**Background**

Waterworks, hydropower operators and rescue teams need to look at dams, intakes and sunken objects where a diver is slow or at risk. We supply them through specialist dealers. They need a small tethered inspection ROV with a camera, lamps and an imaging sonar, which two people can launch from a boat or through a hatch. It is a premium tool: a failed dive costs the user more than a better part does, but price still counts in tenders.

**Goals**

- Work at 300 m in the sea, and in fresh water.
- Pull at least 200 N ahead and 100 N sideways, and control depth and heading.
- Give a lit view from 40 degrees up to straight down, and a view astern towards the tether.
- Carry the chosen sonar (1 kg, four M4 threads at 44 by 70 mm in its base), set before the dive anywhere from level to 25 degrees down.
- Take a 2 kg payload underneath.
- Stay upright and slightly buoyant without power.
- Let a technician remove the electronics, or one thruster, without dismantling the vehicle.

**Constraints**

- At most 1,000 x 600 x 400 mm and 40 kg in air.
- Supply: 400 V DC, 2,600 W, through a 12 mm tether with one data pair.
- Loads: 1,600 N tether pull from astern, 600 N at a single lifting point, 310 N on a handhold on each side.
- IP68; salt water, outdoor storage, knocks against concrete.
- 100 vehicles a year.
- We have a general machine shop and assembly hall, with regular suppliers for castings, sheet metal, welding, plastics, rubber, printed parts, coatings and circuit boards.

---

Positions are in mm: x aft and y to starboard from the lifting point, z up from the floor.

**1. What 300 m asks.** The sea presses with 1,025 x 9.81 x 300 = 3.0 MPa. Every hollow must bear that or be flooded, so I keep few things dry. With payload the vehicle weighs about 37 kg, or 360 N, so the 600 N lifting load leaves a factor of 1.7.

**2. One round dry room.** The electronics sit in a 6061 tube, 160 outside, 400 long, with a 5 mm wall.
- At the seal bores the wall is 4.5: 3.0 x 160 / (2 x 4.5) = 53 MPa, against a yield of about 240.
- Elastic buckling comes at about 13 MPa (wall/diameter 0.032, length/diameter 2.6).
- A box loses: a flat wall 150 wide needs 13 mm of metal (0.5 x 3.0 x 150² / 13² = 200 MPa).
- The caps' floors are 15 thick. A solid disc would see 1.24 x 3.0 x (75.5/15)² = 94 MPa; the middle port about doubles that. This is the smallest margin in the housing.

**3. Six equal thrusters.** I estimate 68 N each from a 76 mm duct.
- Two pointing aft give 136 N, too little. Four level ones toed at 45 degrees give 4 x 68 x cos 45 = 192 N, still too little.
- At 30 degrees they give 236 N ahead and 136 N sideways.
- Two more, canted 25 degrees, give 2 x 68 x cos 25 = 123 N of vertical thrust. The cant costs 9% but turns their intakes outboard, away from the tube.

**4. Motors that run wet.** A dry motor needs a rotating seal against 3.0 MPa, six times over. I use potted stators and coated magnets, flooded, on water-lubricated bushes. The propeller needs 0.76 N m at 3,600 rpm; the motor is rated at 0.9. At 90 rpm/V that takes 0.76 x 90 / 9.55 = 7.2 A, within the driver's 8 A. A shaft collar takes thrust one way and the rotor hub the other.

**5. Foam above, steel below.** Hollow floats would be further pressure vessels, so the two floats are rigid foam of 0.25 kg/l. Their 17 l lift 17 x (1.025 - 0.25) = 13 kg. The foam should crush near 5 MPa. The flooded hollow for the stern leads is 70 long; at 88 it would take another 0.15 l of foam, or 0.12 kg of lift, and leave the vehicle 0.1 kg to spare at most. Six steel ballast plates lie on the bottom plate. I estimate the centre of buoyancy 44 mm above the centre of mass, which rights the vehicle without power. A plate weighs 0.48 kg in water: two amidships come out for fresh water, three or four for the payload.

**6. A deck on two cross frames.** Upright side plates are the obvious frame, but the bow jets would strike them about 140 mm behind the ducts. Instead, two split 6061 frames clamp the tube through rubber squeezed from 2 to 1.6 mm, and carry a 5 mm deck.
- A pull from 45 degrees above puts 1,130 N upward on the anchor's eye at x 412. Between its windows at x 200 the deck alone would see 1,130 x 212 / 345 mm³ = 694 MPa, against the sheet's 190 or so. Two ribs, 8 thick and up to 36 high, carry this instead: 1,130 x 246 / (2 x 1,135 mm³) = 122 MPa at their screw holes at x 166, against 240. A line on the shackle, 18 mm to port, sets their height: the port rib then takes 1,130 x 50 / 64 = 883 N and sees 883 x 259 / 1,135 mm³ = 201 MPa there, and about 205 at the hole amidships. At 30 high it would see 305 and yield. The hole at x 345, where the rib has tapered to 20 high, sees most: 883 x 80 / 306 mm³ = 231 MPa, if the deck there bears nothing.
- The handholds are 10 mm rails, 271 between brackets: 310 x 271 / 4 / 98 mm³ = 214 MPa. They must be cold-drawn 316; annealed bar would yield.

**7. Camera and lamps on one tilting tube.** Separate drives would double the seals, so camera and lamps turn together, from 45 up to 90 down.
- The head's 1.5 kg, taken at 40 mm, needs 0.6 N m in air. I allow as much again for seals and bushes; the gear motor gives 1.5.
- The sea pushes the 10 mm drive pin inward with 3.0 x 79 mm² = 237 N. A thrust bearing keeps this off the motor.
- A ring slips at 2.5 N m when the head is knocked: above the motor's peak of 2, below the gearbox's 4.5.

**8. Sonar set by hand.** A second drive isn't needed for a setting made before the dive. The cradle turns on two shoulder screws, and two M5 screws clamp it in curved slots of 30 degrees.

**9. Power, heat and leads.** Six drivers at 8 A and 48 V take 2.3 kW and the service supply 0.1 kW, which leaves 0.2 kW for converter losses. About 160 W leaves through a spreader pasted to the tube: 0.03 mm of paste over 0.029 m² costs about 0.2 K. Every outer lead except the earth bond plugs into a cap. A blind-mate connector joins the front cap to the chassis, so no wires hold them together. The tilting head's leads hang in loops. A wire stay takes the tether's pull to a steel anchor; a clip steadies the jacket.

**Bought:** motors, sonar, camera and lamp units, glass, converters, modem, switch, connectors, bushes, seals, anodes and fasteners.

**Making, at 100 vehicles a year**
- Floats: cast in two-part moulds, the deck recess drafted 3.5 degrees, then painted.
- Lower hull: ASA, vacuum formed with 6 degrees of draft, then routed.
- Ducts: 600 a year justify a mould in PBT-GF30, with two slides for waist and pad.
- Propellers: 300 of each hand, sintered in PA12 without tooling.
- Deck, ribs, feet, tray, anchor, cleat and ballast: laser cut; precise holes drilled afterwards.
- Tube, caps, cans, motor bases and hubs: turned 6061, with related fits in one chucking, hard anodised.
- Frames, hangers and saddles: milled 6061. Skids: milled HDPE.
- Tilt pins, shafts and float posts: turned 316.

**Assembly**
1. Join lower hull, lower frames, skids, bottom plate and ballast.
2. Build the chassis on the rear cap, slide it into the tube, close the front and test under vacuum.
3. Lay the housing in its saddles and clamp the upper frames.
4. Fit lifting post, ribs, three of the float posts, stern cans, anchor, sonar, camera head and thrusters to the deck.
5. Lower the deck, plug in its leads and screw in the other posts.
6. Add floats, cleat, straps, rails and tether clip; trim in a pool.

For service, remove the tether with its clip and open the vent, since a leak at depth can leave pressure inside; then remove the rear plugs, the bond lead and the rear cap's four screws, lever out the rear cap and draw the chassis aft. A level thruster comes off with its plug and four screws, which a short driver reaches from below, between hull and deck. A canted one comes off sideways with its plug and three screws, which a driver reaches from above: the floats have a well over the two that foam would otherwise cover. For now the deck must be lifted as well, since the plug doesn't pass between deck and rear frame.

**Check against the brief**
- 300 m and IP68: to be tested. Caps, glass and a foam sample go into a pressure pot first; the foam has only 5 against 3.0 MPa.
- Knocks: missed at the bow. With the camera level the lamps stand 53 mm ahead of the buffers and the glass dome 41; the sonar stands 29 ahead when level and 64 when fully pitched. So concrete meets them first. The horns or a guard must reach past them.
- Salt water and outdoor storage: not shown; corrosion, sun and frost are to be tried on samples.
- Size: met. 910 from the camera, tilted fully up, to the shackle, 510 wide, 356 high.
- Mass: met on estimate. The pieces with foam and leads add up to about 34.7 kg, or 17 kg for each of two people at the rails. The buyer must still tell us the hatch's size.
- Thrust: 236 N ahead and 136 N sideways by calculation; to be tested. Sideways, two of the four run in reverse, where thrust may be lower. Going astern, some of the bow wash strikes the camera head.
- Depth and heading: 123 N vertically and 67 N m of turn by calculation; holding both is to be tested with the firmware.
- Power: 2.4 kW plus losses at rated current, so it is met only if the bus converters reach 2.4 / 2.6 = 92%, which their data sheets have to show. Six motors at their 14 A peak would take 4 kW, so the firmware must limit each side's three to 24 A together. Sonar and cameras share the one data pair through a modem; its rate over the full tether is to be tested.
- Tether pull: met at the anchor from straight astern. Its four M6 screws see 400 N each, or up to 670 N with the line on the shackle, 18 mm off centre: 33 MPa, against 210 for the softest A4 screw. A steep pull on the shackle brings the port rib to about 231 MPa, against 240. This is to be tested, like the wire stay and its grip.
- Lifting point: met. If one horn of the cleat takes all 600 N at its tip, it sees 132 MPa, against 205 for annealed 316.
- Handholds: met, 214 MPa in cold-drawn bar, which must be ordered to a yield of at least 350.
- View: 45 degrees up is met on the camera's axis, though the nose of a fully pitched sonar may show at the top of the picture; straight down is missed. Somewhere between 70 and 80 degrees, depending on the lens, the hull's floor enters the picture, and at 90 it takes nearly half. Beyond 70 the bow rim shades the lamps. Before release the hull must be opened far enough for a clear, lit view straight down, and the bow must still withstand knocks; the model doesn't have this yet. Without that floor and rim the two bow corners stand loose, and a bar between them would cross the picture at about 50 degrees down. Their stiffening has to be worked out together with the lens's field, then tried against concrete.
- View astern: met by a fixed camera and lamp; its field is to be tested.
- Sonar: met, level to 30 degrees down.
- Payload: met in the sea. Three plates out allow about 1.5 kg in water; a fourth makes it 4 x 0.48 = 1.9 kg, enough for 2 kg of steel, which weighs 1.7 kg there. In fresh water, with four plates out, the limit is about 1.2 kg, so 2 kg of steel is missed: the floats need about 0.7 l more foam, with ballast to match in the sea. Until then denser payloads must carry their own foam. A payload more than 13 mm high hangs below the skids, so it is fitted with the vehicle on a stand under both skids, never hoisted.
- Upright and buoyant: 0.1 to 0.2 kg light on estimate; to be tested in the pool. At 300 m it isn't shown: if the foam's 17 l shrink by 0.2 l, the reserve is gone. The pressure pot must give the shrinkage, and larger floats make it up.
- Access: met for the electronics and the level thrusters; missed for the canted pair. Their screws are within reach, but their leads run through notches in the rear frame, 17 wide and 11 high under the deck, and the plugs are 16 thick. Before release the notches must let the plugs through, or the leads must run outside the frame; the model doesn't have this yet. The driver wells over the canted pair's screws cost about 0.01 kg of lift.
- Price: not costed; this needs quotes for bought parts and moulds.

design.py (build123d, millimetres) builds the pieces and their assembly, and ends with product, the parts list, where each made piece names the folder of its shop programs. Part 1 of 4:

FILE: design.py
"""Tethered inspection ROV for 300 m: six thrusters, a tilting camera head with lamps, and an imaging sonar. The bow points to -x, starboard is +y."""

import math
from collections import defaultdict, namedtuple

from build123d import *


UP, DOWN, AFT, AHEAD, STARBOARD, PORT = (0, 0, 1), (0, 0, -1), (1, 0, 0), (-1, 0, 0), (0, 1, 0), (0, -1, 0)
SIDES = (1, -1)
FOOTED = (Align.CENTER, Align.CENTER, Align.MIN)
PITCH = {3: 0.5, 4: 0.7, 5: 0.8, 6: 1, 8: 1.25, 10: 1.5, 16: 2}
TAP_DRILL = {3: 2.5, 4: 3.3, 5: 4.2, 6: 5, 8: 6.8, 10: 8.5, 16: 14}
CLEARANCE = {3: 3.4, 4: 4.5, 5: 5.5, 6: 6.6, 8: 9}
COUNTERBORE = {3: 6, 4: 8, 6: 11}
SUNK_HEAD = 2.24  # ISO 10642: head over thread diameter
EDGE_BREAK = 0.3
DRILL_POINT = 0.182  # length of a 140 degree point over its diameter

# Like holes: where they start, the way into the piece, and their full-diameter depth.
Holes = namedtuple("Holes", "spots way d depth through tap thread sink bore ream", defaults=(True, 0, 0, 0, None, False))


def tapped(m, spots, way, depth, through=False):
    return Holes(spots, way, TAP_DRILL[m], depth if through else depth + 3 * PITCH[m], through, m, depth)


def countersunk(m, spots, way, depth):
    return Holes(spots, way, CLEARANCE[m], depth, sink=SUNK_HEAD * m)


def counterbored(m, spots, way, depth, floor):
    return Holes(spots, way, CLEARANCE[m], depth, bore=(COUNTERBORE[m], depth - floor))


def polar(r, angle):
    return r * math.cos(math.radians(angle)), r * math.sin(math.radians(angle))


def corners(u, v):
    return [(i * u, k * v) for i in SIDES for k in SIDES]


def both_sides(half):
    """A plan outline from its starboard half."""
    return [*half, *((p[0], -p[1], *p[2:]) for p in reversed(half))]


def both_ends(half):
    """An upright outline from its right half."""
    return [*half, *((-p[0], *p[1:]) for p in reversed(half))]


# ---- Main heights, above the floor
SKID_H = 20
PAN_T = 3
FLOOR_Z = SKID_H + PAN_T
HOUSING_Z = 140
DECK_Z, DECK_T = 235, 5
DECK_TOP = DECK_Z + DECK_T
FRAME_X = 148  # frames, straps and rail brackets stand in line
STEEL_T = 6  # cleat, anchor and ballast come from one plate

# ---- Floats: heights from the skirt's lower edge; rows are x, half width, crown
FOAM_DENSITY = 0.25  # kg/l: closed-cell rigid buoyancy foam for 300 m, which crushes at about 5 MPa; the sea presses with 3
SKIRT = 10  # hides the deck's edge
FLOAT_DRAFT, CORE_DRAFT, FLOAT_EDGE = 0.5, 3.5, 4
FRONT_ROWS = [(-386, 128, 72), (-370, 145, 80), (-354, 159, 86), (-330, 177, 93), (-301, 194, 98), (-263, 210, 101), (-225, 222, 102), (-187, 229, 102), (-148, 231, 102), (-100, 231, 102), (-50, 231, 102), (2, 231, 102)]
REAR_ROWS = [(-2, 231, 102), (50, 231, 102), (100, 231, 102), (148, 231, 101), (185, 230, 98), (221, 223, 94), (259, 212, 89), (297, 195, 83), (330, 177, 77), (354, 159, 71), (376, 135, 64), (398, 104, 55), (421, 66, 44)]
FLOAT_HALF, FLOAT_H = REAR_ROWS[0][1:]
ABOVE_FLOAT = FLOAT_H + 10
SHOULDER_RISE, CROWN_WIDTH, CROWN_RISE = 1, 0.9, 1.1  # the section's control points, as shares of its width and height
SEAM = 0.5
LIFT_WELL, LIFT_RECESS, LIFT_FLOOR = 17, (66, 45), 62
FLOAT_SIDE = [(LIFT_WELL, LIFT_WELL), (SEAM, LIFT_WELL), (SEAM, 240), (125, 240), (133, 222), (163, 222), (176, 240)]
HORN_X = -383
FRONT_PLAN = [*((-x, y) for x, y in FLOAT_SIDE), (HORN_X, 240), (HORN_X, 114), (-336, 114, 5), (-347, 99, 12), (-349, 79, 6), (-214, 79, 14)]
REAR_PLAN = [*FLOAT_SIDE, (374, 240), (374, 127), (326, 126, 40), (300, 116, 11), (323, 80, 80), (366, 54.5, 40), (410, 54.5, 5), (418, 21, 120)]
HORN_RIDGE = [(120, 0), (143.5, 0), (143, 26, 9), (120, 26)]
BUFFER_Y, BUFFER_Z, BUFFER_D, BUFFER_H = 134, 16, 16, 3
NOTCH_R = 54
VENTS = [(89, 9), (296, 7)]  # x, diameter
EDGE_VENT = (282, 201, 5)  # x, y, diameter: a nick in each side of the skirt
RUB_X, RUB_STRIP = 90, (68, 8, 2)  # the rubber strips on the floats' widest flats
SHORT_POST, LONG_POST, POST_D, POST_STUD, POST_HOLE, POST_RUNOUT = 55, 70, 10, 16, 13, 3
POST = {h: [(0, h), (POST_D / 2 - 0.4, h), (POST_D / 2, h - 0.4), (POST_D / 2, 0), (3, 0), (3, 0.7 - POST_STUD), (2.3, -POST_STUD), (0, -POST_STUD)] for h in (SHORT_POST, LONG_POST)}
POST_HOLES = {h: [tapped(6, [(0, 0, h)], DOWN, 13), Holes([(POST_D / 2, 0, h - 24)], AHEAD, 4, POST_D)] for h in POST}  # the cross hole takes a tommy bar
SCREW_WELL = 19
DRIVER_WELL = (32, 26, 75)  # length, width, y: across the seam, over the deck screws of each canted thruster
BOW_POSTS, STERN_POSTS, FLOAT_SCREW_Y = [(-279, 135), (-279, -135)], [(277, 0)], 160
CAN_TUNNEL_X, CAN_TUNNEL_L, CAN_TUNNEL_R = 236, 156, 30
CABLE_BAY = (229, 70, 250, 38)  # x, length, width, height: a flooded hollow for the stern leads
SHACKLE_ROOM = (400, 42, 16)  # from x, half width, height over the deck: the shackle cocks clear of the foam

# ---- Straps, rail brackets and rails: heights from the deck's top, a strap's from its underside
STRAP_W, STRAP_HALF, STRAP_END, STRAP_CROWN, END_CORNER = 25, 146.5, 22, 30, 4
STRAP_SCREWS_Y = (-137, -74, 74, 137)
HEAD_FLOOR, WASHER_T, WASHER_D = 6, 1.6, 12  # what stays under a sunk M6 head; ISO 7089 washer
STRAP_HOLES = [Holes([(0, y, STRAP_CROWN) for y in STRAP_SCREWS_Y], DOWN, CLEARANCE[6], STRAP_CROWN, bore=(WASHER_D + 1, STRAP_CROWN - HEAD_FLOOR)), tapped(6, [(0, 0, STRAP_CROWN)], DOWN, 10)]
BRACKET_Y, BRACKET_TOP, BRACKET_POST_Y, BRACKET_LEG_Y, LONG_GRIP = 175, 82, 190, 229, 34
BRACKET = [(BRACKET_Y, SHORT_POST), (BRACKET_Y, BRACKET_TOP, 3), (212, 73, 40), (234, 54, 8), (255, 54, 13), (255, 33, 13), (238, 17, 8), (238, 0), (222.5, 0), (222.5, SHORT_POST, 25)]
RAIL_Y, RAIL_Z, RAIL_D, RAIL_L, RAIL_CHAMFER = 242, 41, 10, 2 * FRAME_X + STRAP_W, 0.8
BRACKET_HOLES = [
    Holes([(STRAP_W / 2, RAIL_Y, RAIL_Z)], AHEAD, RAIL_D + 0.2, STRAP_W),
    counterbored(6, [(0, BRACKET_POST_Y, BRACKET_TOP)], DOWN, BRACKET_TOP - SHORT_POST, HEAD_FLOOR),
    counterbored(6, [(0, BRACKET_LEG_Y, 64)], DOWN, 64, LONG_GRIP),
    tapped(4, [(0, RAIL_Y, RAIL_Z + 13)], DOWN, 9, True),
]

# ---- Lifting point
LINE_ROOM = 14  # a loop of line passes between the floats and the horns
LIFT_W, LIFT_H, LIFT_BOLTS, CLEAT_SCREWS = 32, FLOAT_H - SKIRT + LINE_ROOM, [(8, 0), (-8, 0)], corners(10.5, 10.5)
LIFT_HOLES = [tapped(4, [(*p, LIFT_H) for p in CLEAT_SCREWS], DOWN, 12), tapped(8, [(*p, 0) for p in LIFT_BOLTS], UP, 17)]
CLEAT = both_sides([(-30, 5.5, 3), (-15.5, 5.5, 3), (-15.5, 15.5, 4), (15.5, 15.5, 4), (15.5, 5.5, 3), (30, 5.5, 3)])
CLEAT_HOLES = [Holes([(*p, STEEL_T) for p in CLEAT_SCREWS], DOWN, CLEARANCE[4], STEEL_T)]

# ---- Thruster: z runs with the jet from the duct's exit, the mounting pad faces +x
DUCT_BORE, TIP_GAP = 76, 1.2
THROAT, LIP_R, LIP_Z = (DUCT_BORE / 2, -30), 50.5, -37.5
DUCT = [(DUCT_BORE / 2 + 0.35, 0, 1), (44.5, 0, 1.2), (44.5, -3, 1), (41.3, -4.5, 1.5), (41.3, -33, 4), (LIP_R, LIP_Z + 1.7, 1.4), (LIP_R, LIP_Z - 2, 1.2), (38.6, -36, 6), THROAT]
PAD_X, PAD_Z, PAD_SCREWS = 55, -22, corners(9, 9)
INSERT_D, INSERT_L, BOSS_D, BOSS_RIB = 5, 8, 9.5, 2
POD_R, POD_Z, POD_PILOT = 23, -52, 18
POD_SCREWS, POD_GRIP = [polar(13.6, a) for a in (45, 135, 225, 315)], 3
ARM_ROOT, ARM_T = (25.8, POD_Z + POD_GRIP), (3.4, 2.2)  # an arm tapers from the throat to the pod
DUCT_HUB = [(POD_PILOT / 2 + 0.1, POD_Z), (POD_R + 0.3, POD_Z), (POD_R + 0.45, -61), (25.6, -61), ARM_ROOT, (19.2, ARM_ROOT[1], 2), (18.8, -35.5), (17, -35.5), (16.8, ARM_ROOT[1]), (POD_PILOT / 2 + 0.1, ARM_ROOT[1])]
DUCT_ARM = [(24.5, ARM_ROOT[1]), ARM_ROOT, THROAT, (40, THROAT[1]), (41, -34), (47, -37), (40, -41.5, 10), (25.5, -60), (24.5, -60)]
SHAFT_D, BUSH_WALL, BUSH_L, BUSH_FLANGE_T, END_PLAY = 8, 1, 10, 1, 0.3
COVER_THREAD, COVER_Z, SPIGOT_Z, STATOR_Z, TUBE_END_Z, PILOT_Z = 42, -62, -71, -74, -112, -44
STATOR_BORE, STATOR_D, STATOR_L, MAGNET_BORE, MAGNET_D = 14, 31, 36, 32, 38
MOTOR_BASE = [(0, PILOT_Z), (POD_PILOT / 2 - 0.5, PILOT_Z), (POD_PILOT / 2, PILOT_Z - 0.5), (POD_PILOT / 2, POD_Z), (POD_R, POD_Z), (POD_R, COVER_Z), (COVER_THREAD / 2, COVER_Z),
              (COVER_THREAD / 2, SPIGOT_Z + 0.8), (COVER_THREAD / 2 - 0.8, SPIGOT_Z), (8.5, SPIGOT_Z), (8.5, STATOR_Z), (STATOR_BORE / 2 - 0.03, STATOR_Z),
              (STATOR_BORE / 2 - 0.03, TUBE_END_Z + 0.5), (STATOR_BORE / 2 - 0.5, TUBE_END_Z), (0, TUBE_END_Z)]
BASE_RELIEF = (COVER_THREAD / 2 - 0.8, COVER_Z - 2, COVER_Z)  # a groove: floor radius, from, to
LEAD_R, LEAD_Z, MOTOR_LEAD = 14, -57, 6
SPLICE_D, OUTLET_R, OUTLET_Z = 9.5, 12.5, SPIGOT_Z + 1  # the pocket in which three joints are potted, and where the stator's tails enter it
BASE_HOLES = [
    Holes([(0, 0, TUBE_END_Z)], UP, SHAFT_D + 2 * BUSH_WALL, PILOT_Z - TUBE_END_Z, ream=True),
    tapped(3, [(*p, POD_Z) for p in POD_SCREWS], DOWN, 8),
    Holes([(LEAD_R, 0, SPIGOT_Z)], UP, SPLICE_D, POD_Z - SPIGOT_Z),
    Holes([(POD_R, 0, LEAD_Z)], AHEAD, MOTOR_LEAD + 0.2, POD_R - LEAD_R, False),
]
HUB_Z = TUBE_END_Z - BUSH_FLANGE_T
MAGNET_Z, SHAFT_END_Z, HUB_BORE = HUB_Z - 5, HUB_Z - 14, 6
ROTOR_HUB = [(0, HUB_Z), (MAGNET_BORE / 2 - 0.5, HUB_Z), (MAGNET_BORE / 2 - 0.03, HUB_Z - 0.5), (MAGNET_BORE / 2 - 0.03, MAGNET_Z), (MAGNET_D / 2, MAGNET_Z), (MAGNET_D / 2, MAGNET_Z - 3),
             (7, MAGNET_Z - 3), (7, SHAFT_END_Z + 0.5), (6.5, SHAFT_END_Z), (0, SHAFT_END_Z)]
HUB_PIN_D, HUB_PIN_L, HUB_PIN_Z = 2, 14, SHAFT_END_Z + 3.2
HUB_HOLES = [Holes([(0, 0, HUB_Z)], DOWN, HUB_BORE, HUB_Z - SHAFT_END_Z, ream=True), Holes([(HUB_PIN_L / 2, 0, HUB_PIN_Z)], AHEAD, HUB_PIN_D, HUB_PIN_L)]
SHAFT_TIP_Z, NUT_SEAT_Z, PRESS = 13, 2, 0.03
SHAFT = [(0, SHAFT_TIP_Z), (2.3, SHAFT_TIP_Z), (3, SHAFT_TIP_Z - 0.7), (3, NUT_SEAT_Z), (SHAFT_D / 2 - 0.3, NUT_SEAT_Z), (SHAFT_D / 2, NUT_SEAT_Z - 0.3), (SHAFT_D / 2, HUB_Z), ((HUB_BORE + PRESS) / 2, HUB_Z),
         ((HUB_BORE + PRESS) / 2, SHAFT_END_Z + 1), (2.6, SHAFT_END_Z), (0, SHAFT_END_Z)]
SHAFT_RELIEF = (2.3, NUT_SEAT_Z, NUT_SEAT_Z + 2)
COLLAR_D, COLLAR_L, COLLAR_Z = 16, 8, PILOT_Z + BUSH_FLANGE_T + END_PLAY  # DIN 705 A
PROP_PIN_Z, PROP_PIN_L, PIN_D = -30, 16, 3
SHAFT_HOLES = [Holes([(SHAFT_D / 2, 0, PROP_PIN_Z)], AHEAD, PIN_D, SHAFT_D, ream=True), Holes([((HUB_BORE + PRESS) / 2, 0, HUB_PIN_Z)], AHEAD, HUB_PIN_D, HUB_BORE + PRESS)]
NOSE_Z = -140
MOTOR_COVER = [(0, COVER_Z), (POD_R, COVER_Z), (POD_R, NOSE_Z, 15), (0, NOSE_Z)]
FLUTES, FLUTE_W, FLUTE_R, FLUTE_Z = 8, 8, 23, -126  # a grip round the nose, by which the cover is screwed on
COVER_BORE = [(COVER_THREAD / 2, COVER_Z), (COVER_THREAD / 2, COVER_Z - 11), (20.45, COVER_Z - 11), (20.45, -123), (10, -123), (10, -130)]
COVER_HOLES = [Holes([(0, 0, -130)], DOWN, 5, 10), *(Holes([(0, k * POD_R, -84)], (0, -k, 0), 4, 3) for k in SIDES)]  # they flood the motor
PROP_FOOT_Z, PROP_TOP_Z, PROP_PITCH, BLADES, BLADE_Z = -34, NUT_SEAT_Z, 115, 3, -19  # about 68 N for 0.76 N m at 3600 rpm, so 24 kgf ahead
PROP_HUB = [(4.1, PROP_FOOT_Z), (17.5, PROP_FOOT_Z), (17.5, -9, 30), (14.5, PROP_TOP_Z), (4.1, PROP_TOP_Z)]
BLADE_EDGE = 0.8
BLADE_SECTIONS = [(11, 21, 4.5), (19, 28, 3.8), (26, 34, 3), (32, 32, 2.4), (38, 20, 1.8)]  # radius, chord, thickness
NUT_L, NUT_FLATS, NUT_FLAT_Z = 20, 19, 13
CONE_NUT = [(0, 0), (14.5, 0), (14.5, 4), (9, NUT_L, 3), (0, NUT_L)]
NUT_HOLES = [tapped(6, [(0, 0, 0)], UP, 12)]
CANT, VERTICAL_Y, VERTICAL_Z = 25, 133.5, DECK_TOP + 11
TOE, BOW_EXIT, STERN_EXIT, LEVEL_Z = 30, (-190, 170), (300, 116), DECK_Z - DECK_T - PAD_X
SIDE_NAME = {1: "starboard", -1: "port"}
BOW = {k: Plane((BOW_EXIT[0], k * BOW_EXIT[1], LEVEL_Z), UP, (*polar(1, k * TOE), 0)) for k in SIDES}
STERN = {k: Plane((STERN_EXIT[0], k * STERN_EXIT[1], LEVEL_Z), UP, (*polar(1, -k * TOE), 0)) for k in SIDES}
VERTICAL = {k: Plane((0, k * VERTICAL_Y, VERTICAL_Z), (0, *polar(-k, k * CANT)), (0, *polar(1, 90 + k * CANT))) for k in SIDES}

# A level thruster's foot is cut from the deck's sheet and comes off from below; x runs with the jet
FOOT = both_sides([(-44, 4, 3), (-78, 27, 5), (-69, 40, 5), (-36, 16, 10), (-6, 16, 10), (10, 32, 5), (20, 22, 5), (2, 4, 3)])
FOOT_SCREWS = both_sides([(-68, 31), (10, 22)])
FOOT_HOLES = [countersunk(4, [(PAD_Z + z, y, DECK_T) for y, z in PAD_SCREWS], DOWN, DECK_T), Holes([(*p, DECK_T) for p in FOOT_SCREWS], DOWN, CLEARANCE[4], DECK_T)]

# The canted thruster's bracket, in that thruster's frame: a mitred bar with a step for the pad
WEDGE_X0, WEDGE_X1, WEDGE_W, WEDGE_FOOT, WEDGE_STEP, WEDGE_GRIP = 47, 72, 30, -38, -6.5, 9
WEDGE_SCREWS = [(0, 85.5), (9, 69), (-9, 69)]
WEDGE_TOP = Plane(VERTICAL[1].location.inverse() * Pos(0, 0, DECK_Z))
WEDGE_HOLES = [
    counterbored(4, [(WEDGE_X1, y, PAD_Z + z) for y, z in PAD_SCREWS], AHEAD, WEDGE_X1 - PAD_X, WEDGE_GRIP),
    tapped(4, [tuple(WEDGE_TOP.from_local_coords(p)) for p in WEDGE_SCREWS[:1]], tuple(-WEDGE_TOP.z_dir), 6.2),
    tapped(4, [tuple(WEDGE_TOP.from_local_coords(p)) for p in WEDGE_SCREWS[1:]], tuple(-WEDGE_TOP.z_dir), 9),
]

# ---- Pressure housing: tube and caps are turned about z; a cap's z points outward from the tube's end, its y up
TUBE_R, TUBE_BORE_R, TUBE_HALF, SEAL_R, MOUTH_R = 80, 75, 200, 75.5, 76.5
TUBE_MOUTH = [(MOUTH_R + 0.6, 0), (MOUTH_R, -1.5), (MOUTH_R, -10), (SEAL_R, -13), (SEAL_R, -31), (TUBE_BORE_R, -32)]
CAP_FLANGE, CAP_SPIGOT, CAP_FLOOR, CAP_RECESS_R = 8, -29, -7, 65
SPIGOT_PLAY = 0.08  # a side; the anodising of spigot and bore takes half of it
PRY_R, PRY_H = MOUTH_R + 0.1, 3  # two slots under the flange take a lever
END_CAP = [(0, CAP_FLANGE), (TUBE_R - 1.5, CAP_FLANGE), (TUBE_R, CAP_FLANGE - 1.5), (TUBE_R, 0), (MOUTH_R - 0.1, 0), (MOUTH_R - 0.1, -9), (SEAL_R - SPIGOT_PLAY, -10),
           (SEAL_R - SPIGOT_PLAY, CAP_SPIGOT + 1), (SEAL_R - 0.6, CAP_SPIGOT), (0, CAP_SPIGOT)]
CAP_RING = (146, 3)
CAP_GROOVES = [(CAP_RING[0] / 2 + 0.1, z - 2, z + 2) for z in (-17, -24)]
CAP_SCREW_Z, CAP_SCREW_ANGLES = -5.5, (22.5, 157.5, 202.5, 337.5)
PORT_R = 57
PORTS = {a: polar(PORT_R, a) for a in range(0, 360, 45)}
STAY_SPOTS = [polar(PORT_R, a) for a in (67.5, 112.5, 202.5, 337.5)]
MATE_SPOTS = STAY_SPOTS[2:]
ANODE_Y, ANODE_D, ANODE_H = -33, 24, 8
EARTH_SPOT, LUG_T, LUG_REACH, LUG_TUBE, LOCK_WASHER_T = (0, 30), 1.6, 14, 4.2, 0.5
BOND_R, BOND_ANGLE = 31, 22.5  # the outer earth screw
CAP_HOLES = [
    tapped(16, [(0, 0, CAP_FLANGE)], DOWN, CAP_FLANGE - CAP_FLOOR, True),
    tapped(10, [(*p, CAP_FLANGE) for p in PORTS.values()], DOWN, CAP_FLANGE - CAP_FLOOR, True),
    tapped(4, [(0, ANODE_Y, CAP_FLANGE), (*polar(BOND_R, BOND_ANGLE), CAP_FLANGE)], DOWN, 9.5),
    tapped(4, [(*p, CAP_FLOOR) for p in [*STAY_SPOTS, EARTH_SPOT]], UP, 9.5),
    *(tapped(4, [(*polar(MOUTH_R - 0.1, a), CAP_SCREW_Z)], (*polar(-1, a), 0), 7) for a in CAP_SCREW_ANGLES),
]
TUBE_HOLES = [Holes([(*polar(TUBE_R, a), k * (TUBE_HALF + CAP_SCREW_Z)) for k in SIDES], (*polar(-1, a), 0), CLEARANCE[4], 5) for a in CAP_SCREW_ANGLES]
GLAND_L, GLAND_THREAD, GLAND_RING, SOCKET_RING, RING_SEAT, THIN_LEAD = 28, 16, (11, 1.5), (22, 1.5), 1.15, 5
SEAL_D, SEAL_L, SEAL_Z = 9, 10, 12
SOCKET_FLANGE, SOCKET_L, PLUG_L = 12, 24, 50
PORT_HEX_H, PORT_NOSE, PORT_SOCKET_L, PORT_PLUG_L = 6, 12, 16, 32

# ---- Electronics chassis: x along the housing, heights from its axis
DISC_X, DISC_T, DISC_R = 152, 6, TUBE_BORE_R - 0.4
TRAY_Z, TRAY_T, TRAY_HALF, TAB_Y, TAB_W = -32, 4, 64, 32, 24
TRAY = both_sides([(k * x, y, r) for k in (-1, 1) for x, y, r in [(DISC_X - 0.3, TAB_Y - TAB_W / 2, 0), (DISC_X + 5, TAB_Y - TAB_W / 2, 2), (DISC_X + 5, TAB_Y + TAB_W / 2, 2),
                                                                 (DISC_X - 0.3, TAB_Y + TAB_W / 2, 0), (DISC_X - 0.3, TRAY_HALF, 3)][::-k]])
TRAY_WINDOW = (24, 26)  # each 48 V lead bends up through one, clear of its edges
BOARD_T, BOARD_LIFT, BOARD_HOLE, BOARD_Y = 1.6, 6, 3.2, 32
DRIVER_SIZE, POWER_SIZE, CONTROL_SIZE = (66, 60), (60, 60), (96, 50)
DRIVER_X, POWER_X, CONTROL_Z = {"stern": 111, "vertical": 41, "bow": -105}, -38, 22
DRIVER_PLUGS = {"phases": (-4, 23.5), "supply": (28, 12), "signal": (28, -13)}
POWER_PLUGS = {"inlet": (-23, 0), "stern": (23, 14), "vertical": (23, 0), "bow": (23, -14), "service": (12, -23.5)}
CONTROL_PLUGS = {"stern lamp": (44, 12), "starboard lamp": (44, 3), "port lamp": (44, -6), "tilt": (32, 20), "supply": (30, -18),
                 "port drivers": (0, 20), "starboard drivers": (-42, 0), "link": (-17, -20), "depth": (-31, -20)}
GAP_PAD, GAP_PAD_AT = (44, 14, 7), (-4, 11)  # under each driver's bridge; the board squeezes it to the standoffs' height
MATE_SIZE, MATE_FLANGE, MATE_H, MATE_ENTRY, MATE_Z = (92, 16), 4, 17, 9, MATE_SPOTS[0][1]  # the connector that mates as the front cap goes on


def board_holes(size):
    return corners(size[0] / 2 - 4, size[1] / 2 - 4)


TRAY_BOARDS = [(x, k * BOARD_Y, size) for x, size in [*((x, DRIVER_SIZE) for x in DRIVER_X.values()), (POWER_X, POWER_SIZE)] for k in SIDES]
WEB_T, WEB_SCREWS_X = 6, (*DRIVER_X.values(), POWER_X)  # the spreader's web carries the tray and takes its heat
TRAY_HOLES = [tapped(3, [(x + u, y + v, TRAY_T) for x, y, size in TRAY_BOARDS for u, v in board_holes(size)], DOWN, TRAY_T, True), Holes([(x, 0, TRAY_T) for x in WEB_SCREWS_X], DOWN, CLEARANCE[3], TRAY_T)]
PASTE = 0.03  # the film of thermal paste on which the spreader lies in the bore: 160 W cross it with under 1 K
SPREADER_Z, SPREADER_HALF, SPREADER_R, SPREADER_SCREWS = -57, 45, TUBE_BORE_R - PASTE, [(12, -65), (-12, -65)]
SPREADER_STUDS = {k: (k * 143, -21, SPREADER_Z) for k in SIDES}
MODULE_FOOT, MODULE_Y, TERMINAL_Z = 10, 24, -42
MODULES = {"Bus converter": ((110, 36), [(78, MODULE_Y), (78, -MODULE_Y)]), "Service converter": ((58, 36), [(-50, -MODULE_Y)]), "Tether modem": ((58, 36), [(-50, MODULE_Y)]),
           "Network switch": ((44, 36), [(-118, MODULE_Y)])}


def module_holes(size):
    return [(k * (size[0] / 2 - 4), k * (size[1] / 2 - 4)) for k in SIDES]


MODULE_SCREWS = [(x + u, y + v, SPREADER_Z) for size, spots in MODULES.values() for x, y in spots for u, v in module_holes(size)]
SPREADER_HOLES = [tapped(3, [p for p in MODULE_SCREWS if abs(p[1]) < 30], DOWN, 8), *(tapped(4, [(k * DISC_X, *p) for p in SPREADER_SCREWS], (-k, 0, 0), 12) for k in SIDES),
                  tapped(3, [p for p in MODULE_SCREWS if abs(p[1]) > 30], DOWN, 10, True), tapped(4, list(SPREADER_STUDS.values()), DOWN, 9), tapped(3, [(x, 0, TRAY_Z) for x in WEB_SCREWS_X], DOWN, 8)]
LOWER_WINDOW = both_ends([(47, -51, 5), (47, -37.5, 5)])
REAR_WINDOWS = [both_ends([(63, -12, 5), (63, 14, 5), (46, 42, 5), (11, 42, 3), (11, 64, 5)])]
FRONT_WINDOWS = [[(k * 50, -12, 4), (k * 66, -12, 4), (k * 62, 28, 4), (k * 50, 28, 4)] for k in SIDES]
PRESSER_D, PRESSER_L, PRESSER_NIP = 24, 20, 0.6  # four rubber sleeves on the tie rods bear on the bore and press the spreader down
ROD_SPOTS = [polar(TUBE_BORE_R + PRESSER_NIP - PRESSER_D / 2, a) for a in (52, 128)]
STAY_SHOULDER, STAY_FLOAT = (5, DISC_T + 0.1), 0.4  # the chassis floats on the rear cap's shoulder screws, so that the spreader finds the wall
REAR_DISC_HOLES = [Holes([(*p, DISC_T) for p in ROD_SPOTS + SPREADER_SCREWS], DOWN, CLEARANCE[4], DISC_T), Holes([(*p, DISC_T) for p in STAY_SPOTS], DOWN, STAY_SHOULDER[0] + 2 * STAY_FLOAT, DISC_T)]
FRONT_DISC_HOLES = [Holes([(*p, DISC_T) for p in ROD_SPOTS + SPREADER_SCREWS], DOWN, CLEARANCE[4], DISC_T), tapped(3, [(u, CONTROL_Z + v, DISC_T) for u, v in board_holes(CONTROL_SIZE)], DOWN, DISC_T, True),
                    tapped(4, [(*p, DISC_T) for p in MATE_SPOTS], DOWN, DISC_T, True)]
STAY_L, ROD_D = TUBE_HALF + CAP_FLOOR - DISC_X - DISC_T, 8
TIE_ROD = both_sides([(0, DISC_X), (ROD_D / 2 - 0.4, DISC_X), (ROD_D / 2, DISC_X - 0.4)])
ROD_HOLES = [tapped(4, [(0, 0, k * DISC_X)], (0, 0, -k), 12) for k in SIDES]

# ---- Cross frames: outlines in y and z from the housing's axis
FRAME_T, LINER_T, SADDLE_R, CLAMP_Y, WAIST = 15, 2, 81.6, 95, 108  # the halves close on each other and squeeze the liners by a fifth
LINER_ANGLE, CLAMP_GRIP = 170, 39
FRAME_TOP, FRAME_FOOT = DECK_Z - HOUSING_Z, FLOOR_Z - HOUSING_Z
UPPER_FRAME = both_ends([(WAIST, 0), (WAIST, FRAME_TOP - 22, 45), (238, FRAME_TOP - 19, 8), (238, FRAME_TOP), (49, FRAME_TOP), (49, FRAME_TOP - 11, 7), (32, FRAME_TOP - 11, 7), (32, FRAME_TOP)])
LOWER_FRAME = both_ends([(166, FRAME_FOOT), (166, FRAME_FOOT + 21, 8), (WAIST, FRAME_FOOT + 24, 40), (WAIST, 0)])
FRAME_WINDOW, BOND_SPOT = (76, -72, 28), (95, -42)
SKID_Y, SKID_W, PLATE_SCREWS_Y = 155, 24, (-112, -45, 45, 112)
POSTS_Y = [*STRAP_SCREWS_Y, *(k * y for y in (FLOAT_SCREW_Y, BRACKET_POST_Y, BRACKET_LEG_Y) for k in SIDES)]
UPPER_FRAME_HOLES = [tapped(6, [(0, y, FRAME_TOP) for y in sorted(POSTS_Y)], DOWN, 13), counterbored(6, [(0, k * CLAMP_Y, FRAME_TOP) for k in SIDES], DOWN, FRAME_TOP, CLAMP_GRIP)]
LOWER_FRAME_HOLES = [tapped(6, [(0, k * CLAMP_Y, 0) for k in SIDES], DOWN, 13), tapped(6, [(0, y, FRAME_FOOT) for y in (-SKID_Y, *PLATE_SCREWS_Y, SKID_Y)], UP, 13),
                     tapped(4, [(FRAME_T / 2, *BOND_SPOT)], AHEAD, FRAME_T, True)]

# ---- Lower hull, skids, bottom plate and ballast
PAN_PLAN = both_sides([(-381, 125, 60), (-255, 224, 260), (245, 224, 260), (356, 140, 60)])
PAN_H, PAN_BILGE, PAN_DRAFT = 50, 42, 6
PAN_OPENING, SCALLOP_R = both_sides([(-242, 138, 60), (302, 138, 60)]), 95
BOW_WINDOW = both_sides([(-400, 55, 12), (-357, 55, 8), (-357, 77, 6), (-376, 77, 12), (-376, 104, 12), (-285, 104, 12)])  # camera and lamps look down through it; it lies under the sonar
SCALLOPS = [(0, 268), (0, -268), (432, 0)]  # two pass the canted jets; the chassis draws out aft over the third
PAN_HOLES = [Holes([(*p, 0) for p in corners(FRAME_X, SKID_Y)], UP, 8, PAN_T)]
SKID = both_ends([(185, 0, 40), (222, 14, 3), (222, SKID_H)])
SKID_GRIP = 9.4
SKID_HOLES = [Holes([(k * FRAME_X, 0, 0) for k in SIDES], UP, 8, SKID_H, bore=(20, SKID_H - SKID_GRIP))]  # wide, for the plastic to grow
PLATE_X, PLATE_SIZE, PLATE_T, DRAIN_SLOT = 53, (486, 268, 56), 10, (136, 24)
BALLAST_SIZE, BALLAST_BOLT = (240, 50, 6), 85
# Plates at each station's x; a station takes three, and each weighs 0.48 kg in water. With these the vehicle floats level in the sea, with 0.2 kg to spare.
# Two of those amidships come out for fresh water and three for the full payload
BALLAST = {-100: 0, 0: 3, 100: 1, 200: 0, 265: 2}
DRAINS_X = [x for x, plates in BALLAST.items() if not plates]
PAYLOAD_BOLTS = corners(50, 50)  # four M6 under the centre of buoyancy
PLATE_HOLES = [Holes([(k * FRAME_X, y, PLATE_T) for k in SIDES for y in PLATE_SCREWS_Y] + [(x, k * BALLAST_BOLT, PLATE_T) for x in BALLAST for k in SIDES] + [(*p, PLATE_T) for p in PAYLOAD_BOLTS], DOWN, 8, PLATE_T)]

# ---- Camera and lamp can: z is the line of sight from the back, the mounting flat faces +x
CAN_R, CAN_FLAT, CAN_SHOULDER, CAN_FACE, CAN_L, CAN_FLOOR, CAN_BORE, CAN_THREAD = 27.5, 25, 54, 63, 70, 18, 30, 50
CAN = [(0, 0), (CAN_R - 1, 0), (CAN_R, 1), (CAN_R, CAN_SHOULDER - EDGE_BREAK), (CAN_R - EDGE_BREAK, CAN_SHOULDER), (CAN_THREAD / 2, CAN_SHOULDER),
       (CAN_THREAD / 2, CAN_FACE - 0.8), (CAN_THREAD / 2 - 0.8, CAN_FACE), (0, CAN_FACE)]
CAN_RELIEF = (CAN_THREAD / 2 - 0.8, CAN_SHOULDER, CAN_SHOULDER + 2)
CAN_RING, CAN_GROOVE_W, CAN_GROOVE_DEPTH = (35, 2), 3, 1.45
CAN_SCREW_Y, CAN_SCREW_Z, MODULE_SCREW_Y = 6.5, 9, 10.6
UNIT_LIFT, UNIT_HEADER = 15, (14, 8, 5)  # room behind the unit for its header and the lead's plug
CAN_HOLES = [tapped(10, [(0, 0, 0)], UP, CAN_FLOOR, True), tapped(4, [(CAN_FLAT, k * CAN_SCREW_Y, CAN_SCREW_Z) for k in SIDES], AHEAD, 9), tapped(3, [(0, k * MODULE_SCREW_Y, CAN_FLOOR) for k in SIDES], DOWN, 8)]
GLASS_D, GLASS_T, GLASS_Z, DOME_R, DOME_WALL, DOME_CENTRE = 44, 4, CAN_FACE + 0.1, 18, 3.5, 2.5  # the glass squeezes its O-ring by 22%, and by 28% once the sea seats it
BEZEL_Z = CAN_SHOULDER + 0.3
BEZEL = [(0, BEZEL_Z), (CAN_R, BEZEL_Z), (CAN_R, CAN_L - 0.6), (CAN_R - 0.6, CAN_L), (0, CAN_L)]
BEZEL_BORE = [(CAN_THREAD / 2, BEZEL_Z), (CAN_THREAD / 2, CAN_FACE), (24.45, CAN_FACE), (24.45, CAN_FACE + 2), (GLASS_D / 2 + 0.2, CAN_FACE + 2), (GLASS_D / 2 + 0.2, GLASS_Z + GLASS_T),
              (DOME_R + 0.5, GLASS_Z + GLASS_T), (DOME_R + 0.5, CAN_L)]
STERN_CANS = {k: Plane((306, k * 90, DECK_TOP + CAN_FLAT), DOWN, AFT) for k in SIDES}

# ---- Camera head: turned pieces have z along the tilt axis, milled ones lie as in the vehicle, about that axis
TILT_X, TILT_Z, TILT_RANGE = -347, 180, [-90, 45]
TILT_R, TILT_BORE_R, TILT_END, TILT_MOUTH, TILT_FLOOR, TRUNNION_R = 24, 21, 70, 62, -36, 12
TRUNNION_END = 113.7
TILT_HOUSING = [(0, TILT_MOUTH), (TILT_R, TILT_MOUTH), (TILT_R, 1 - TILT_END), (TILT_R - 1, -TILT_END), (TRUNNION_R - 0.03, -TILT_END), (TRUNNION_R - 0.03, 0.5 - TRUNNION_END), (TRUNNION_R - 0.5, -TRUNNION_END), (0, -TRUNNION_END)]
TILT_BORE = [(TILT_BORE_R + 0.9, TILT_MOUTH), (TILT_BORE_R + 0.5, TILT_MOUTH - 1), (TILT_BORE_R + 0.5, 54), (TILT_BORE_R, 52.5), (TILT_BORE_R, TILT_FLOOR)]
TILT_PIN_D, TILT_PORT_Z, TILT_PORT_X, TILT_PORT_FLAT, TILT_SCREW_Z, TILT_SCREW_ANGLES = 10, -52, 21.5, 22, 58, (90, 210, 330)
TILT_ANODE_Z, SEAL_BORE_D = -54, 10.2  # the seal bore is wider than the bush, which alone carries the pin
TILT_HOUSING_HOLES = [
    Holes([(0, 0, -TRUNNION_END)], UP, TILT_PIN_D + 2 * BUSH_WALL, 18, False, ream=True),
    Holes([(0, 0, TILT_FLOOR)], DOWN, 12, 26, False),
    tapped(10, [(TILT_PORT_X, 0, TILT_PORT_Z)], AHEAD, 18.5, True),
    tapped(4, [(0, TILT_PORT_X, TILT_ANODE_Z)], PORT, 9),
    *(Holes([(*polar(TILT_R, a), TILT_SCREW_Z)], (*polar(-1, a), 0), CLEARANCE[3], 3) for a in TILT_SCREW_ANGLES),
]
TILT_CAP_Z, TILT_RING, PIN_RING, COUPLING_Z = 45, (39, 2), (7.5, 1.5), 65
TILT_CAP = [(0, TRUNNION_END), (TRUNNION_R - 0.5, TRUNNION_END), (TRUNNION_R - 0.03, TRUNNION_END - 0.5), (TRUNNION_R - 0.03, TILT_END), (TILT_R - 1, TILT_END), (TILT_R, TILT_END - 1), (TILT_R, TILT_MOUTH),
            (TILT_BORE_R + 0.4, TILT_MOUTH), (TILT_BORE_R + 0.4, 55), (TILT_BORE_R - SPIGOT_PLAY, 54.5), (TILT_BORE_R - SPIGOT_PLAY, TILT_CAP_Z + 0.8), (TILT_BORE_R - 0.5, TILT_CAP_Z), (0, TILT_CAP_Z)]
TILT_GROOVE = (TILT_RING[0] / 2, 48.5, 51.3)
TILT_CAP_BORE = [(9, TILT_CAP_Z), (9, COUPLING_Z), (SEAL_BORE_D / 2 + 0.6, COUPLING_Z), (SEAL_BORE_D / 2, COUPLING_Z + 1.5)]
SERVO_D, SERVO_L, SERVO_SHAFT, SERVO_SHAFT_L, SERVO_BOSS, SERVO_SCREWS = 26, 70, 6, 20, 10, [(0, 10), (0, -10)]
SERVO_FLAT, THRUST_BEARING = 2.5, (8, 16, 5)  # the sea pushes the drive pin in with 240 N at 300 m; the bearing passes that to the motor plate
MOTOR_PLATE_T, MOTOR_PLATE_R, MOTOR_PLATE_SCREWS = 4, 20.5, [(16, 0), (-16, 0)]
TILT_CAP_HOLES = [
    Holes([(0, 0, TRUNNION_END)], DOWN, SEAL_BORE_D, TRUNNION_END - COUPLING_Z, ream=True),
    tapped(3, [(*p, TILT_CAP_Z) for p in MOTOR_PLATE_SCREWS], UP, 7),
    *(tapped(3, [(*polar(TILT_BORE_R + 0.4, a), TILT_SCREW_Z)], (*polar(-1, a), 0), 6.5) for a in TILT_SCREW_ANGLES),
]
BUSH_SEAT = [(TILT_PIN_D / 2 + BUSH_WALL, TRUNNION_END), (TILT_PIN_D / 2 + BUSH_WALL, TRUNNION_END - BUSH_L)]
MOTOR_PLATE_HOLES = [countersunk(3, [(*p, MOTOR_PLATE_T) for p in SERVO_SCREWS], DOWN, MOTOR_PLATE_T), Holes([(*p, MOTOR_PLATE_T) for p in MOTOR_PLATE_SCREWS], DOWN, CLEARANCE[3], MOTOR_PLATE_T),
                     Holes([(0, 0, MOTOR_PLATE_T)], DOWN, SERVO_BOSS + 0.2, MOTOR_PLATE_T)]
HANGER_Y, HANGER_T, HANGER_H, HANGER_SCREW_X = 121, 12, DECK_Z - TILT_Z, 12
HANGER = [(-12, -10, 10), (14, -36, 7), (27, -23, 7), (12, -4, 20), (12, 14, 30), (19, HANGER_H - 14, 20), (19, HANGER_H), (-19, HANGER_H), (-19, HANGER_H - 14, 20), (-12, 14, 30)]
HANGER_EYE, LIMITER_L = 14, 10
PIN_R, PIN_END, PIN_NOSE_Z, PIN_HUB_Z, PIN_HUB_R = TILT_PIN_D / 2 - 0.03, HANGER_Y + HANGER_T / 2, TILT_CAP_Z + 1, TILT_CAP_Z + THRUST_BEARING[2], 8
PIN_NOSE_R = THRUST_BEARING[0] / 2 - 0.02
CLUTCH_R, CLUTCH_HEX, HEX_PLAY, CLUTCH_Z, CLUTCH_WASHER = 6, 8, 0.1, PIN_END - HANGER_T, (4.3, 12, 1)  # the slip clutch's hub, on the drive pin's hexagon; ISO 7093 washer
CLUTCH_HUB = [(0, PIN_END), (CLUTCH_R - 0.5, PIN_END), (CLUTCH_R, PIN_END - 1), (CLUTCH_R, CLUTCH_Z + 1), (CLUTCH_R - 0.5, CLUTCH_Z), (0, CLUTCH_Z)]
PIN_TIP_Z = PIN_END - 0.5  # the pin ends inside the hub, so that its screw clamps the hub
DRIVE_PIN = [(0, PIN_TIP_Z), (CLUTCH_HEX / 2 - 0.6, PIN_TIP_Z), (PIN_R, PIN_TIP_Z - 2), (PIN_R, COUPLING_Z - 1), (PIN_HUB_R, COUPLING_Z - 1), (PIN_HUB_R, PIN_HUB_Z),
             (PIN_NOSE_R, PIN_HUB_Z), (PIN_NOSE_R, PIN_NOSE_Z + 0.3), (PIN_NOSE_R - 0.3, PIN_NOSE_Z), (0, PIN_NOSE_Z)]
PIN_GROOVES = [(PIN_RING[0] / 2 + 0.1, z - 1, z + 1) for z in (92, 98)]
DRIVE_PIN_HOLES = [Holes([(0, 0, PIN_NOSE_Z)], UP, SERVO_SHAFT, 16.5, False, ream=True), tapped(4, [(PIN_HUB_R, 0, PIN_HUB_Z + z) for z in (3.2, 8.7)], AHEAD, 2 * PIN_HUB_R, True),
                   tapped(4, [(0, 0, PIN_TIP_Z)], DOWN, 10)]
IDLE_SEAT_R = HANGER_EYE / 2 + 0.02
IDLE_PIN = [(0, PIN_END), (IDLE_SEAT_R - 0.4, PIN_END), (IDLE_SEAT_R, PIN_END - 0.8), (IDLE_SEAT_R, PIN_END - HANGER_T), (PIN_R, PIN_END - HANGER_T), (PIN_R, 101), (PIN_R - 0.5, 100), (0, 100)]
LAMP_Y, ARM_W, ARM_NOSE, ARM_TAIL, STALK_L, LAMP_D, LAMP_L = 90, 24, -34, 20, 41, 35, 17
ARM_TIP, ARM_SHOULDER = (ARM_NOSE, 9), (-10, 18)
LAMP_ARM = both_sides([(*ARM_TIP, 2), (*ARM_SHOULDER, 16), (ARM_TAIL, ARM_SHOULDER[1], 13)])
STOP_R, STOP_D, STOP_L, OVERRUN = 30, 6, 30, 2  # the arms' flanks meet pins in the hangers just past each end of the range
ARM_FLANK = math.atan2(ARM_SHOULDER[1] - ARM_TIP[1], ARM_SHOULDER[0] - ARM_TIP[0])
STOP_LEAD = math.degrees(math.asin((ARM_TIP[1] * math.cos(ARM_FLANK) - ARM_NOSE * math.sin(ARM_FLANK) + STOP_D / 2) / STOP_R) - ARM_FLANK)
STOP_SPOTS = [polar(STOP_R, 180 - end + k * (STOP_LEAD + OVERRUN)) for end, k in zip(TILT_RANGE, SIDES)]
HANGER_HOLES = [Holes([(0, HANGER_T / 2, 0)], PORT, HANGER_EYE, HANGER_T, ream=True), Holes([(x, HANGER_T / 2, z) for x, z in STOP_SPOTS], PORT, STOP_D, HANGER_T, ream=True),
                tapped(4, [(k * HANGER_SCREW_X, 0, HANGER_H) for k in SIDES], DOWN, 9)]
ARM_HOLES = [tapped(10, [(ARM_NOSE, 0, 0)], AFT, 14), tapped(4, [(ARM_TAIL, k * 6, 0) for k in SIDES], AHEAD, 8.5, True)]
STALK_NUT, STALK_THREAD = 5, 8
STALK = [(0, STALK_L + 6), (2.3, STALK_L + 6), (3, STALK_L + 5.3), (3, STALK_L), (5, STALK_L), (5, -10.5), (4, -11.5), (0, -11.5)]
STALK_RELIEF = (2.3, STALK_L, STALK_L + 1.5)
CAMERA_Y, CAMERA_BACK, CAMERA_DROP, SADDLE_W, SADDLE_HALF, SADDLE_SCREW_X, SADDLE_EAR, CLAMP_GAP = -27, 4, 34, 26, 35, 29.5, 8, 0.5
CAMERA_SADDLE = both_ends([(20, -CAMERA_DROP, 5), (SADDLE_HALF, -16, 5), (SADDLE_HALF, -CLAMP_GAP)])
SADDLE_CAP = both_ends([(SADDLE_HALF, CLAMP_GAP), (SADDLE_HALF, 13, 3), (14, 30, 20)])
CAMERA_SADDLE_HOLES = [tapped(4, [(k * SADDLE_SCREW_X, 0, -CLAMP_GAP) for k in SIDES], DOWN, 9), counterbored(4, [(CAMERA_BACK - CAN_SCREW_Z, k * CAN_SCREW_Y, -22) for k in SIDES], DOWN, CAMERA_DROP - 22, 5)]
SADDLE_CAP_HOLES = [counterbored(4, [(k * SADDLE_SCREW_X, 0, 21) for k in SIDES], DOWN, 21 - CLAMP_GAP, SADDLE_EAR - CLAMP_GAP)]

# ---- Sonar and cradle, about the pitch axis
SONAR_X, SONAR_Z, SONAR_PITCH = -328, 220, 30
CRADLE_T, CRADLE_BEND, CRADLE_HALF, CRADLE_TOP, CRADLE_FRONT, CRADLE_BACK, FLANGE_FRONT = 3, 4, 76, 42, -46, 42, -17
CRADLE_FLAT = CRADLE_HALF - CRADLE_T - CRADLE_BEND
CRADLE_NOSE = [(CRADLE_FRONT, 56, 3), (-36, CRADLE_FLAT - 2, 3), (FLANGE_FRONT, CRADLE_FLAT - 2, 1.5)]
CRADLE_FLANGE = [(FLANGE_FRONT, -10, 8), (22, -26, 8), (CRADLE_BACK, -22, 8)]
SLOT_R, SLOT_W, PIVOT_D = 30, 5.4, 6
SLOT_END = math.degrees((SLOT_W - 5) / 2 / SLOT_R)  # the slot's ends stop on the M5 screw
SONAR_SCREWS = [(x - 4, y) for x, y in corners(22, 35)]
CRADLE_HOLES = [*((*p, CLEARANCE[4]) for p in SONAR_SCREWS), (-4, -59, 4), (13, 60, 3), (32, 60, 3)]
CHEEK_T, CHEEK_FRONT, CHEEK_BACK, CHEEK_TOP, CHEEK_H = 15, -8, 38, DECK_Z - SONAR_Z, 25
CHEEK_HOLES = [tapped(5, [(x, CHEEK_T / 2, 0) for x in (0, SLOT_R)], PORT, CHEEK_T, True), tapped(4, [(x, 0, CHEEK_TOP) for x in (8, 22)], DOWN, 9)]
SONAR_H, SONAR_NOSE, BAND_FRONT, BAND_BACK, SONAR_BACK, SONAR_PLUG_END = 60, -87, -53, -35, 30, 82

# ---- Tether anchor, under the tail
ANCHOR_Z, TETHER_D = DECK_Z - STEEL_T, 12
SHACKLE_AT, SHACKLE_TURN, SHACKLE_WIRE, SHACKLE_L, SHACKLE_EYE = (425, -18), -18, 5, 21, 7
ANCHOR = [(364, 30, 4), (412, 30, 4), (419, 8, 20), (419, -8, 3), (434, -8, 9), (434, -28, 9), (412, -30), (364, -30, 4)]
ANCHOR_SCREWS, CLIP_X, CLIP_SCREW_Y, STAY_EYE = [(386 + x, y) for x, y in corners(13, 21)], 386, 13, (412, 0)
ANCHOR_HOLES = [tapped(6, [(*p, STEEL_T) for p in ANCHOR_SCREWS], DOWN, STEEL_T, True), tapped(4, [(CLIP_X, k * CLIP_SCREW_Y, STEEL_T) for k in SIDES], DOWN, STEEL_T, True),
                Holes([(SHACKLE_AT[0] - (SHACKLE_EYE - SHACKLE_WIRE) / 2, SHACKLE_AT[1], STEEL_T)], DOWN, SHACKLE_EYE, STEEL_T), Holes([(*STAY_EYE, STEEL_T)], DOWN, 5, STEEL_T)]
CLIP_SIZE, CLIP_GRIP, CLIP_NIP = (16, 40, 18), 10.5, 0.8
CLIP_HOLES = [counterbored(4, [(0, k * CLIP_SCREW_Y, -CLIP_SIZE[2]) for k in SIDES], UP, CLIP_SIZE[2], CLIP_GRIP)]
SLEEVE_X, SLEEVE_L, SLEEVE_D = 511, 100, 15

# ---- Deck
DECK_HALF, DECK_BITE = 213, (33, 103, 91.5)  # the bite clears a canted duct: half width, y of the edge, y of its floor


def deck_side(k):
    return [(k * 56, DECK_BITE[1], 3), (k * 56, DECK_HALF, 4), (k * 135.5, DECK_HALF, 3), (k * 135.5, 238, 3), (k * 160.5, 238, 3), (k * 160.5, DECK_HALF, 3)][::k]


DECK = both_sides([(-205, 40, 10), (-245, 77, 10), (-336, 77, 2), (-336, 115, 3), (-368, 115, 3), (-368, 130, 5), (-246, DECK_HALF, 250), *deck_side(-1), *deck_side(1),
                   (250, DECK_HALF, 230), (358, 132, 8), (358, 38, 8), (408, 38, 8)])
DECK_RECESS = both_sides([(-370.5, 131.5, 5), (-246.5, DECK_HALF + 2, 250), (-164, DECK_HALF + 2), (-164, 245), (-132, 245), (-132, DECK_HALF + 2), (132, DECK_HALF + 2), (132, 245), (164, 245),
                          (164, DECK_HALF + 2), (250.5, DECK_HALF + 2, 230), (360, 133, 8), (360, 40, 6), (425, 40)])

DECK_WINDOWS = [(-78, 0, 86, 96), (78, 0, 86, 96), (205, 0, 66, 120), *((*p, 56, 112) for p in corners(96, 140)), *((195, k * 140, 42, 110) for k in SIDES), *((-186, k * 92, 36, 56) for k in SIDES)]  # x, y, length, width
DECK_CABLE_HOLE = (257, 80, 30)
# Two ribs on the deck, inside the floats, carry a tether pull from any side to both frames
RIB_Y, RIB_T, RIB_ROOM, RIB_SCREWS_X, RIB_TAIL_X = 32, 8, 1.5, (-130, 0, 130, 166, 345), 392
RIB_TOP = [(-156, 16), (FRAME_X - 20, 36), (FRAME_X + 30, 36), (404, 14)]
RIB = [(RIB_TOP[0][0], 0), *((*p, 3) for p in RIB_TOP), (RIB_TOP[-1][0], 0)]
RIB_HOLES = [tapped(4, [(x, 0, RIB_T / 2) for x in (*RIB_SCREWS_X, RIB_TAIL_X)], STARBOARD, 8.5)]


def plan(plane, point):
    spot = plane.from_local_coords(point)
    return spot.X, spot.Y


def foot_spots(plane):
    return [plan(plane, (PAD_X, y, z)) for z, y in FOOT_SCREWS]


def can_spots(k):
    return [plan(STERN_CANS[k], p) for p in CAN_HOLES[1].spots]


HANGER_SPOTS = [(TILT_X + x, y) for x, y in corners(HANGER_SCREW_X, HANGER_Y)]
CHEEK_SPOTS = [(SONAR_X + p[0], k * (CRADLE_HALF + CHEEK_T / 2)) for p in CHEEK_HOLES[1].spots for k in SIDES]
WEDGE_SPOTS = {k: [(x, k * y) for x, y in WEDGE_SCREWS[1:]] for k in SIDES}
RIB_SPOTS, RIB_TAIL_SPOTS = [(x, k * RIB_Y) for x in RIB_SCREWS_X for k in SIDES], [(RIB_TAIL_X, k * RIB_Y) for k in SIDES]
DECK_SUNK = [*HANGER_SPOTS, *CHEEK_SPOTS, *WEDGE_SPOTS[1], *WEDGE_SPOTS[-1]]
DECK_HOLES = [
    countersunk(4, [(*p, DECK_T) for p in DECK_SUNK], DOWN, DECK_T),
    countersunk(6, [(*p, DECK_T) for p in ANCHOR_SCREWS], DOWN, DECK_T),
    Holes([(0, k * WEDGE_SCREWS[0][1], DECK_T) for k in SIDES], DOWN, CLEARANCE[4], DECK_T),
    countersunk(4, [(*p, 0) for p in can_spots(1) + can_spots(-1) + RIB_TAIL_SPOTS], UP, DECK_T),
    Holes([(*p, DECK_T) for p in RIB_SPOTS], DOWN, CLEARANCE[4], DECK_T),
    tapped(4, [(*p, 0) for plane in (*BOW.values(), *STERN.values()) for p in foot_spots(plane)], UP, DECK_T, True),
]
DECK_CUT_HOLES = [*((*p, CLEARANCE[6]) for p in BOW_POSTS + STERN_POSTS), *((k * FRAME_X, y, 7) for k in SIDES for y in POSTS_Y), *((*p, CLEARANCE[8]) for p in LIFT_BOLTS), *((DECK_CABLE_HOLE[0], k * DECK_CABLE_HOLE[1], DECK_CABLE_HOLE[2]) for k in SIDES)]


# ---- Sketches and features that many pieces share


def outline(points, plane=Plane.XY):
    """A closed sketch through (u, v) or (u, v, corner radius)."""
    if sum(a[0] * b[1] - a[1] * b[0] for a, b in zip(points, [*points[1:], points[0]])) < 0:
        points = points[::-1]
    with BuildSketch(plane) as sketch:
        Polygon(*(p[:2] for p in points), align=None)
        for u, v, radius in (p for p in points if len(p) == 3 and p[2]):
            fillet(sketch.vertices().sort_by_distance((u, v, 0))[0], radius)
    return sketch.sketch


def turn(profile, mode=Mode.ADD):
    """Revolves (radius, z) about z."""
    revolve(outline(profile, Plane.XZ), Axis.Z, mode=mode)


def bore(wall):
    turn([(0, wall[0][1]), *wall, (0, wall[-1][1])], Mode.SUBTRACT)


def groove(floor, start, end):
    turn([(floor, start), (floor + 5, start), (floor + 5, end), (floor, end)], Mode.SUBTRACT)


def rod(d, start, end, mode=Mode.ADD):
    with Locations((0, 0, (start + end) / 2)):
        Cylinder(d / 2, abs(end - start), mode=mode)


def hexagon(across_flats, start, end, mode=Mode.ADD):
    extrude(outline([polar(across_flats / math.sqrt(3), a) for a in range(0, 360, 60)], Plane.XY.offset(start)), end - start, mode=mode)


def drill(table):
    """Cuts each set of holes, with its countersink or counterbore, its thread at the major diameter, and its point."""
    for holes in table:
        r = (holes.tap or holes.d) / 2
        wall = [(r, 0)]
        if holes.sink:
            wall = [(holes.sink / 2, 0), (r, holes.sink / 2 - r)]
        if holes.bore:
            wall = [(holes.bore[0] / 2, 0), (holes.bore[0] / 2, holes.bore[1]), (r, holes.bore[1])]
        if holes.tap and not holes.through:
            wall += [(r, holes.thread), (holes.d / 2, holes.thread)]
        wall += [(wall[-1][0], holes.depth), (0, holes.depth + (0 if holes.through else DRILL_POINT * holes.d))]
        with BuildPart(mode=Mode.PRIVATE) as cutter:
            turn([(0, 0), *wall])
        with Locations(*(Plane(spot, z_dir=holes.way) for spot in holes.spots)):
            add(cutter.part, mode=Mode.SUBTRACT)


# ---- Floats and what stands on them


def float_section(x, half, crown):
    with BuildSketch(Plane.YZ.offset(x)) as section:
        with BuildLine():
            Bezier(*both_ends([(half, 0), (half, SHOULDER_RISE * crown), (CROWN_WIDTH * half, CROWN_RISE * crown)]))
            Line((-half, 0), (half, 0))
        make_face()
    return section.sketch


def float_body(rows, half_plan):
    """The domed skin, trimmed to its plan, with the canted thruster scoops and the lifting recess; the rims of these are rounded."""
    loft([float_section(*row) for row in rows])
    extrude(outline(both_sides(half_plan), Plane.XY.offset(-1)), ABOVE_FLOAT, taper=FLOAT_DRAFT, mode=Mode.INTERSECT)
    for k in SIDES:
        with BuildSketch(Plane(Pos(0, 0, SKIRT - DECK_TOP) * VERTICAL[k].location).offset(-90), mode=Mode.PRIVATE) as scoop:
            SlotCenterPoint((-90, 0), (0, 0), 2 * NOTCH_R - 1.5)
        extrude(scoop.sketch, 220, taper=-FLOAT_DRAFT, mode=Mode.SUBTRACT)
    recess = [(x, y, 5) for x, y in both_sides([(-LIFT_RECESS[0] / 2, LIFT_RECESS[1] / 2), (LIFT_RECESS[0] / 2, LIFT_RECESS[1] / 2)])]
    extrude(outline(recess, Plane.XY.offset(LIFT_FLOOR)), ABOVE_FLOAT - LIFT_FLOOR, taper=-FLOAT_DRAFT, mode=Mode.SUBTRACT)
    rim = faces().filter_by(GeomType.PLANE, reverse=True).sort_by(SortBy.AREA)[-1].edges().filter_by(lambda edge: edge.center().Z > 1 and edge.center().X > HORN_X + 3)
    fillet(rim.filter_by(lambda edge: abs(edge.center().X) > 5 and abs(abs(edge.center().X) - FRAME_X) > 2 * STRAP_W), FLOAT_EDGE)
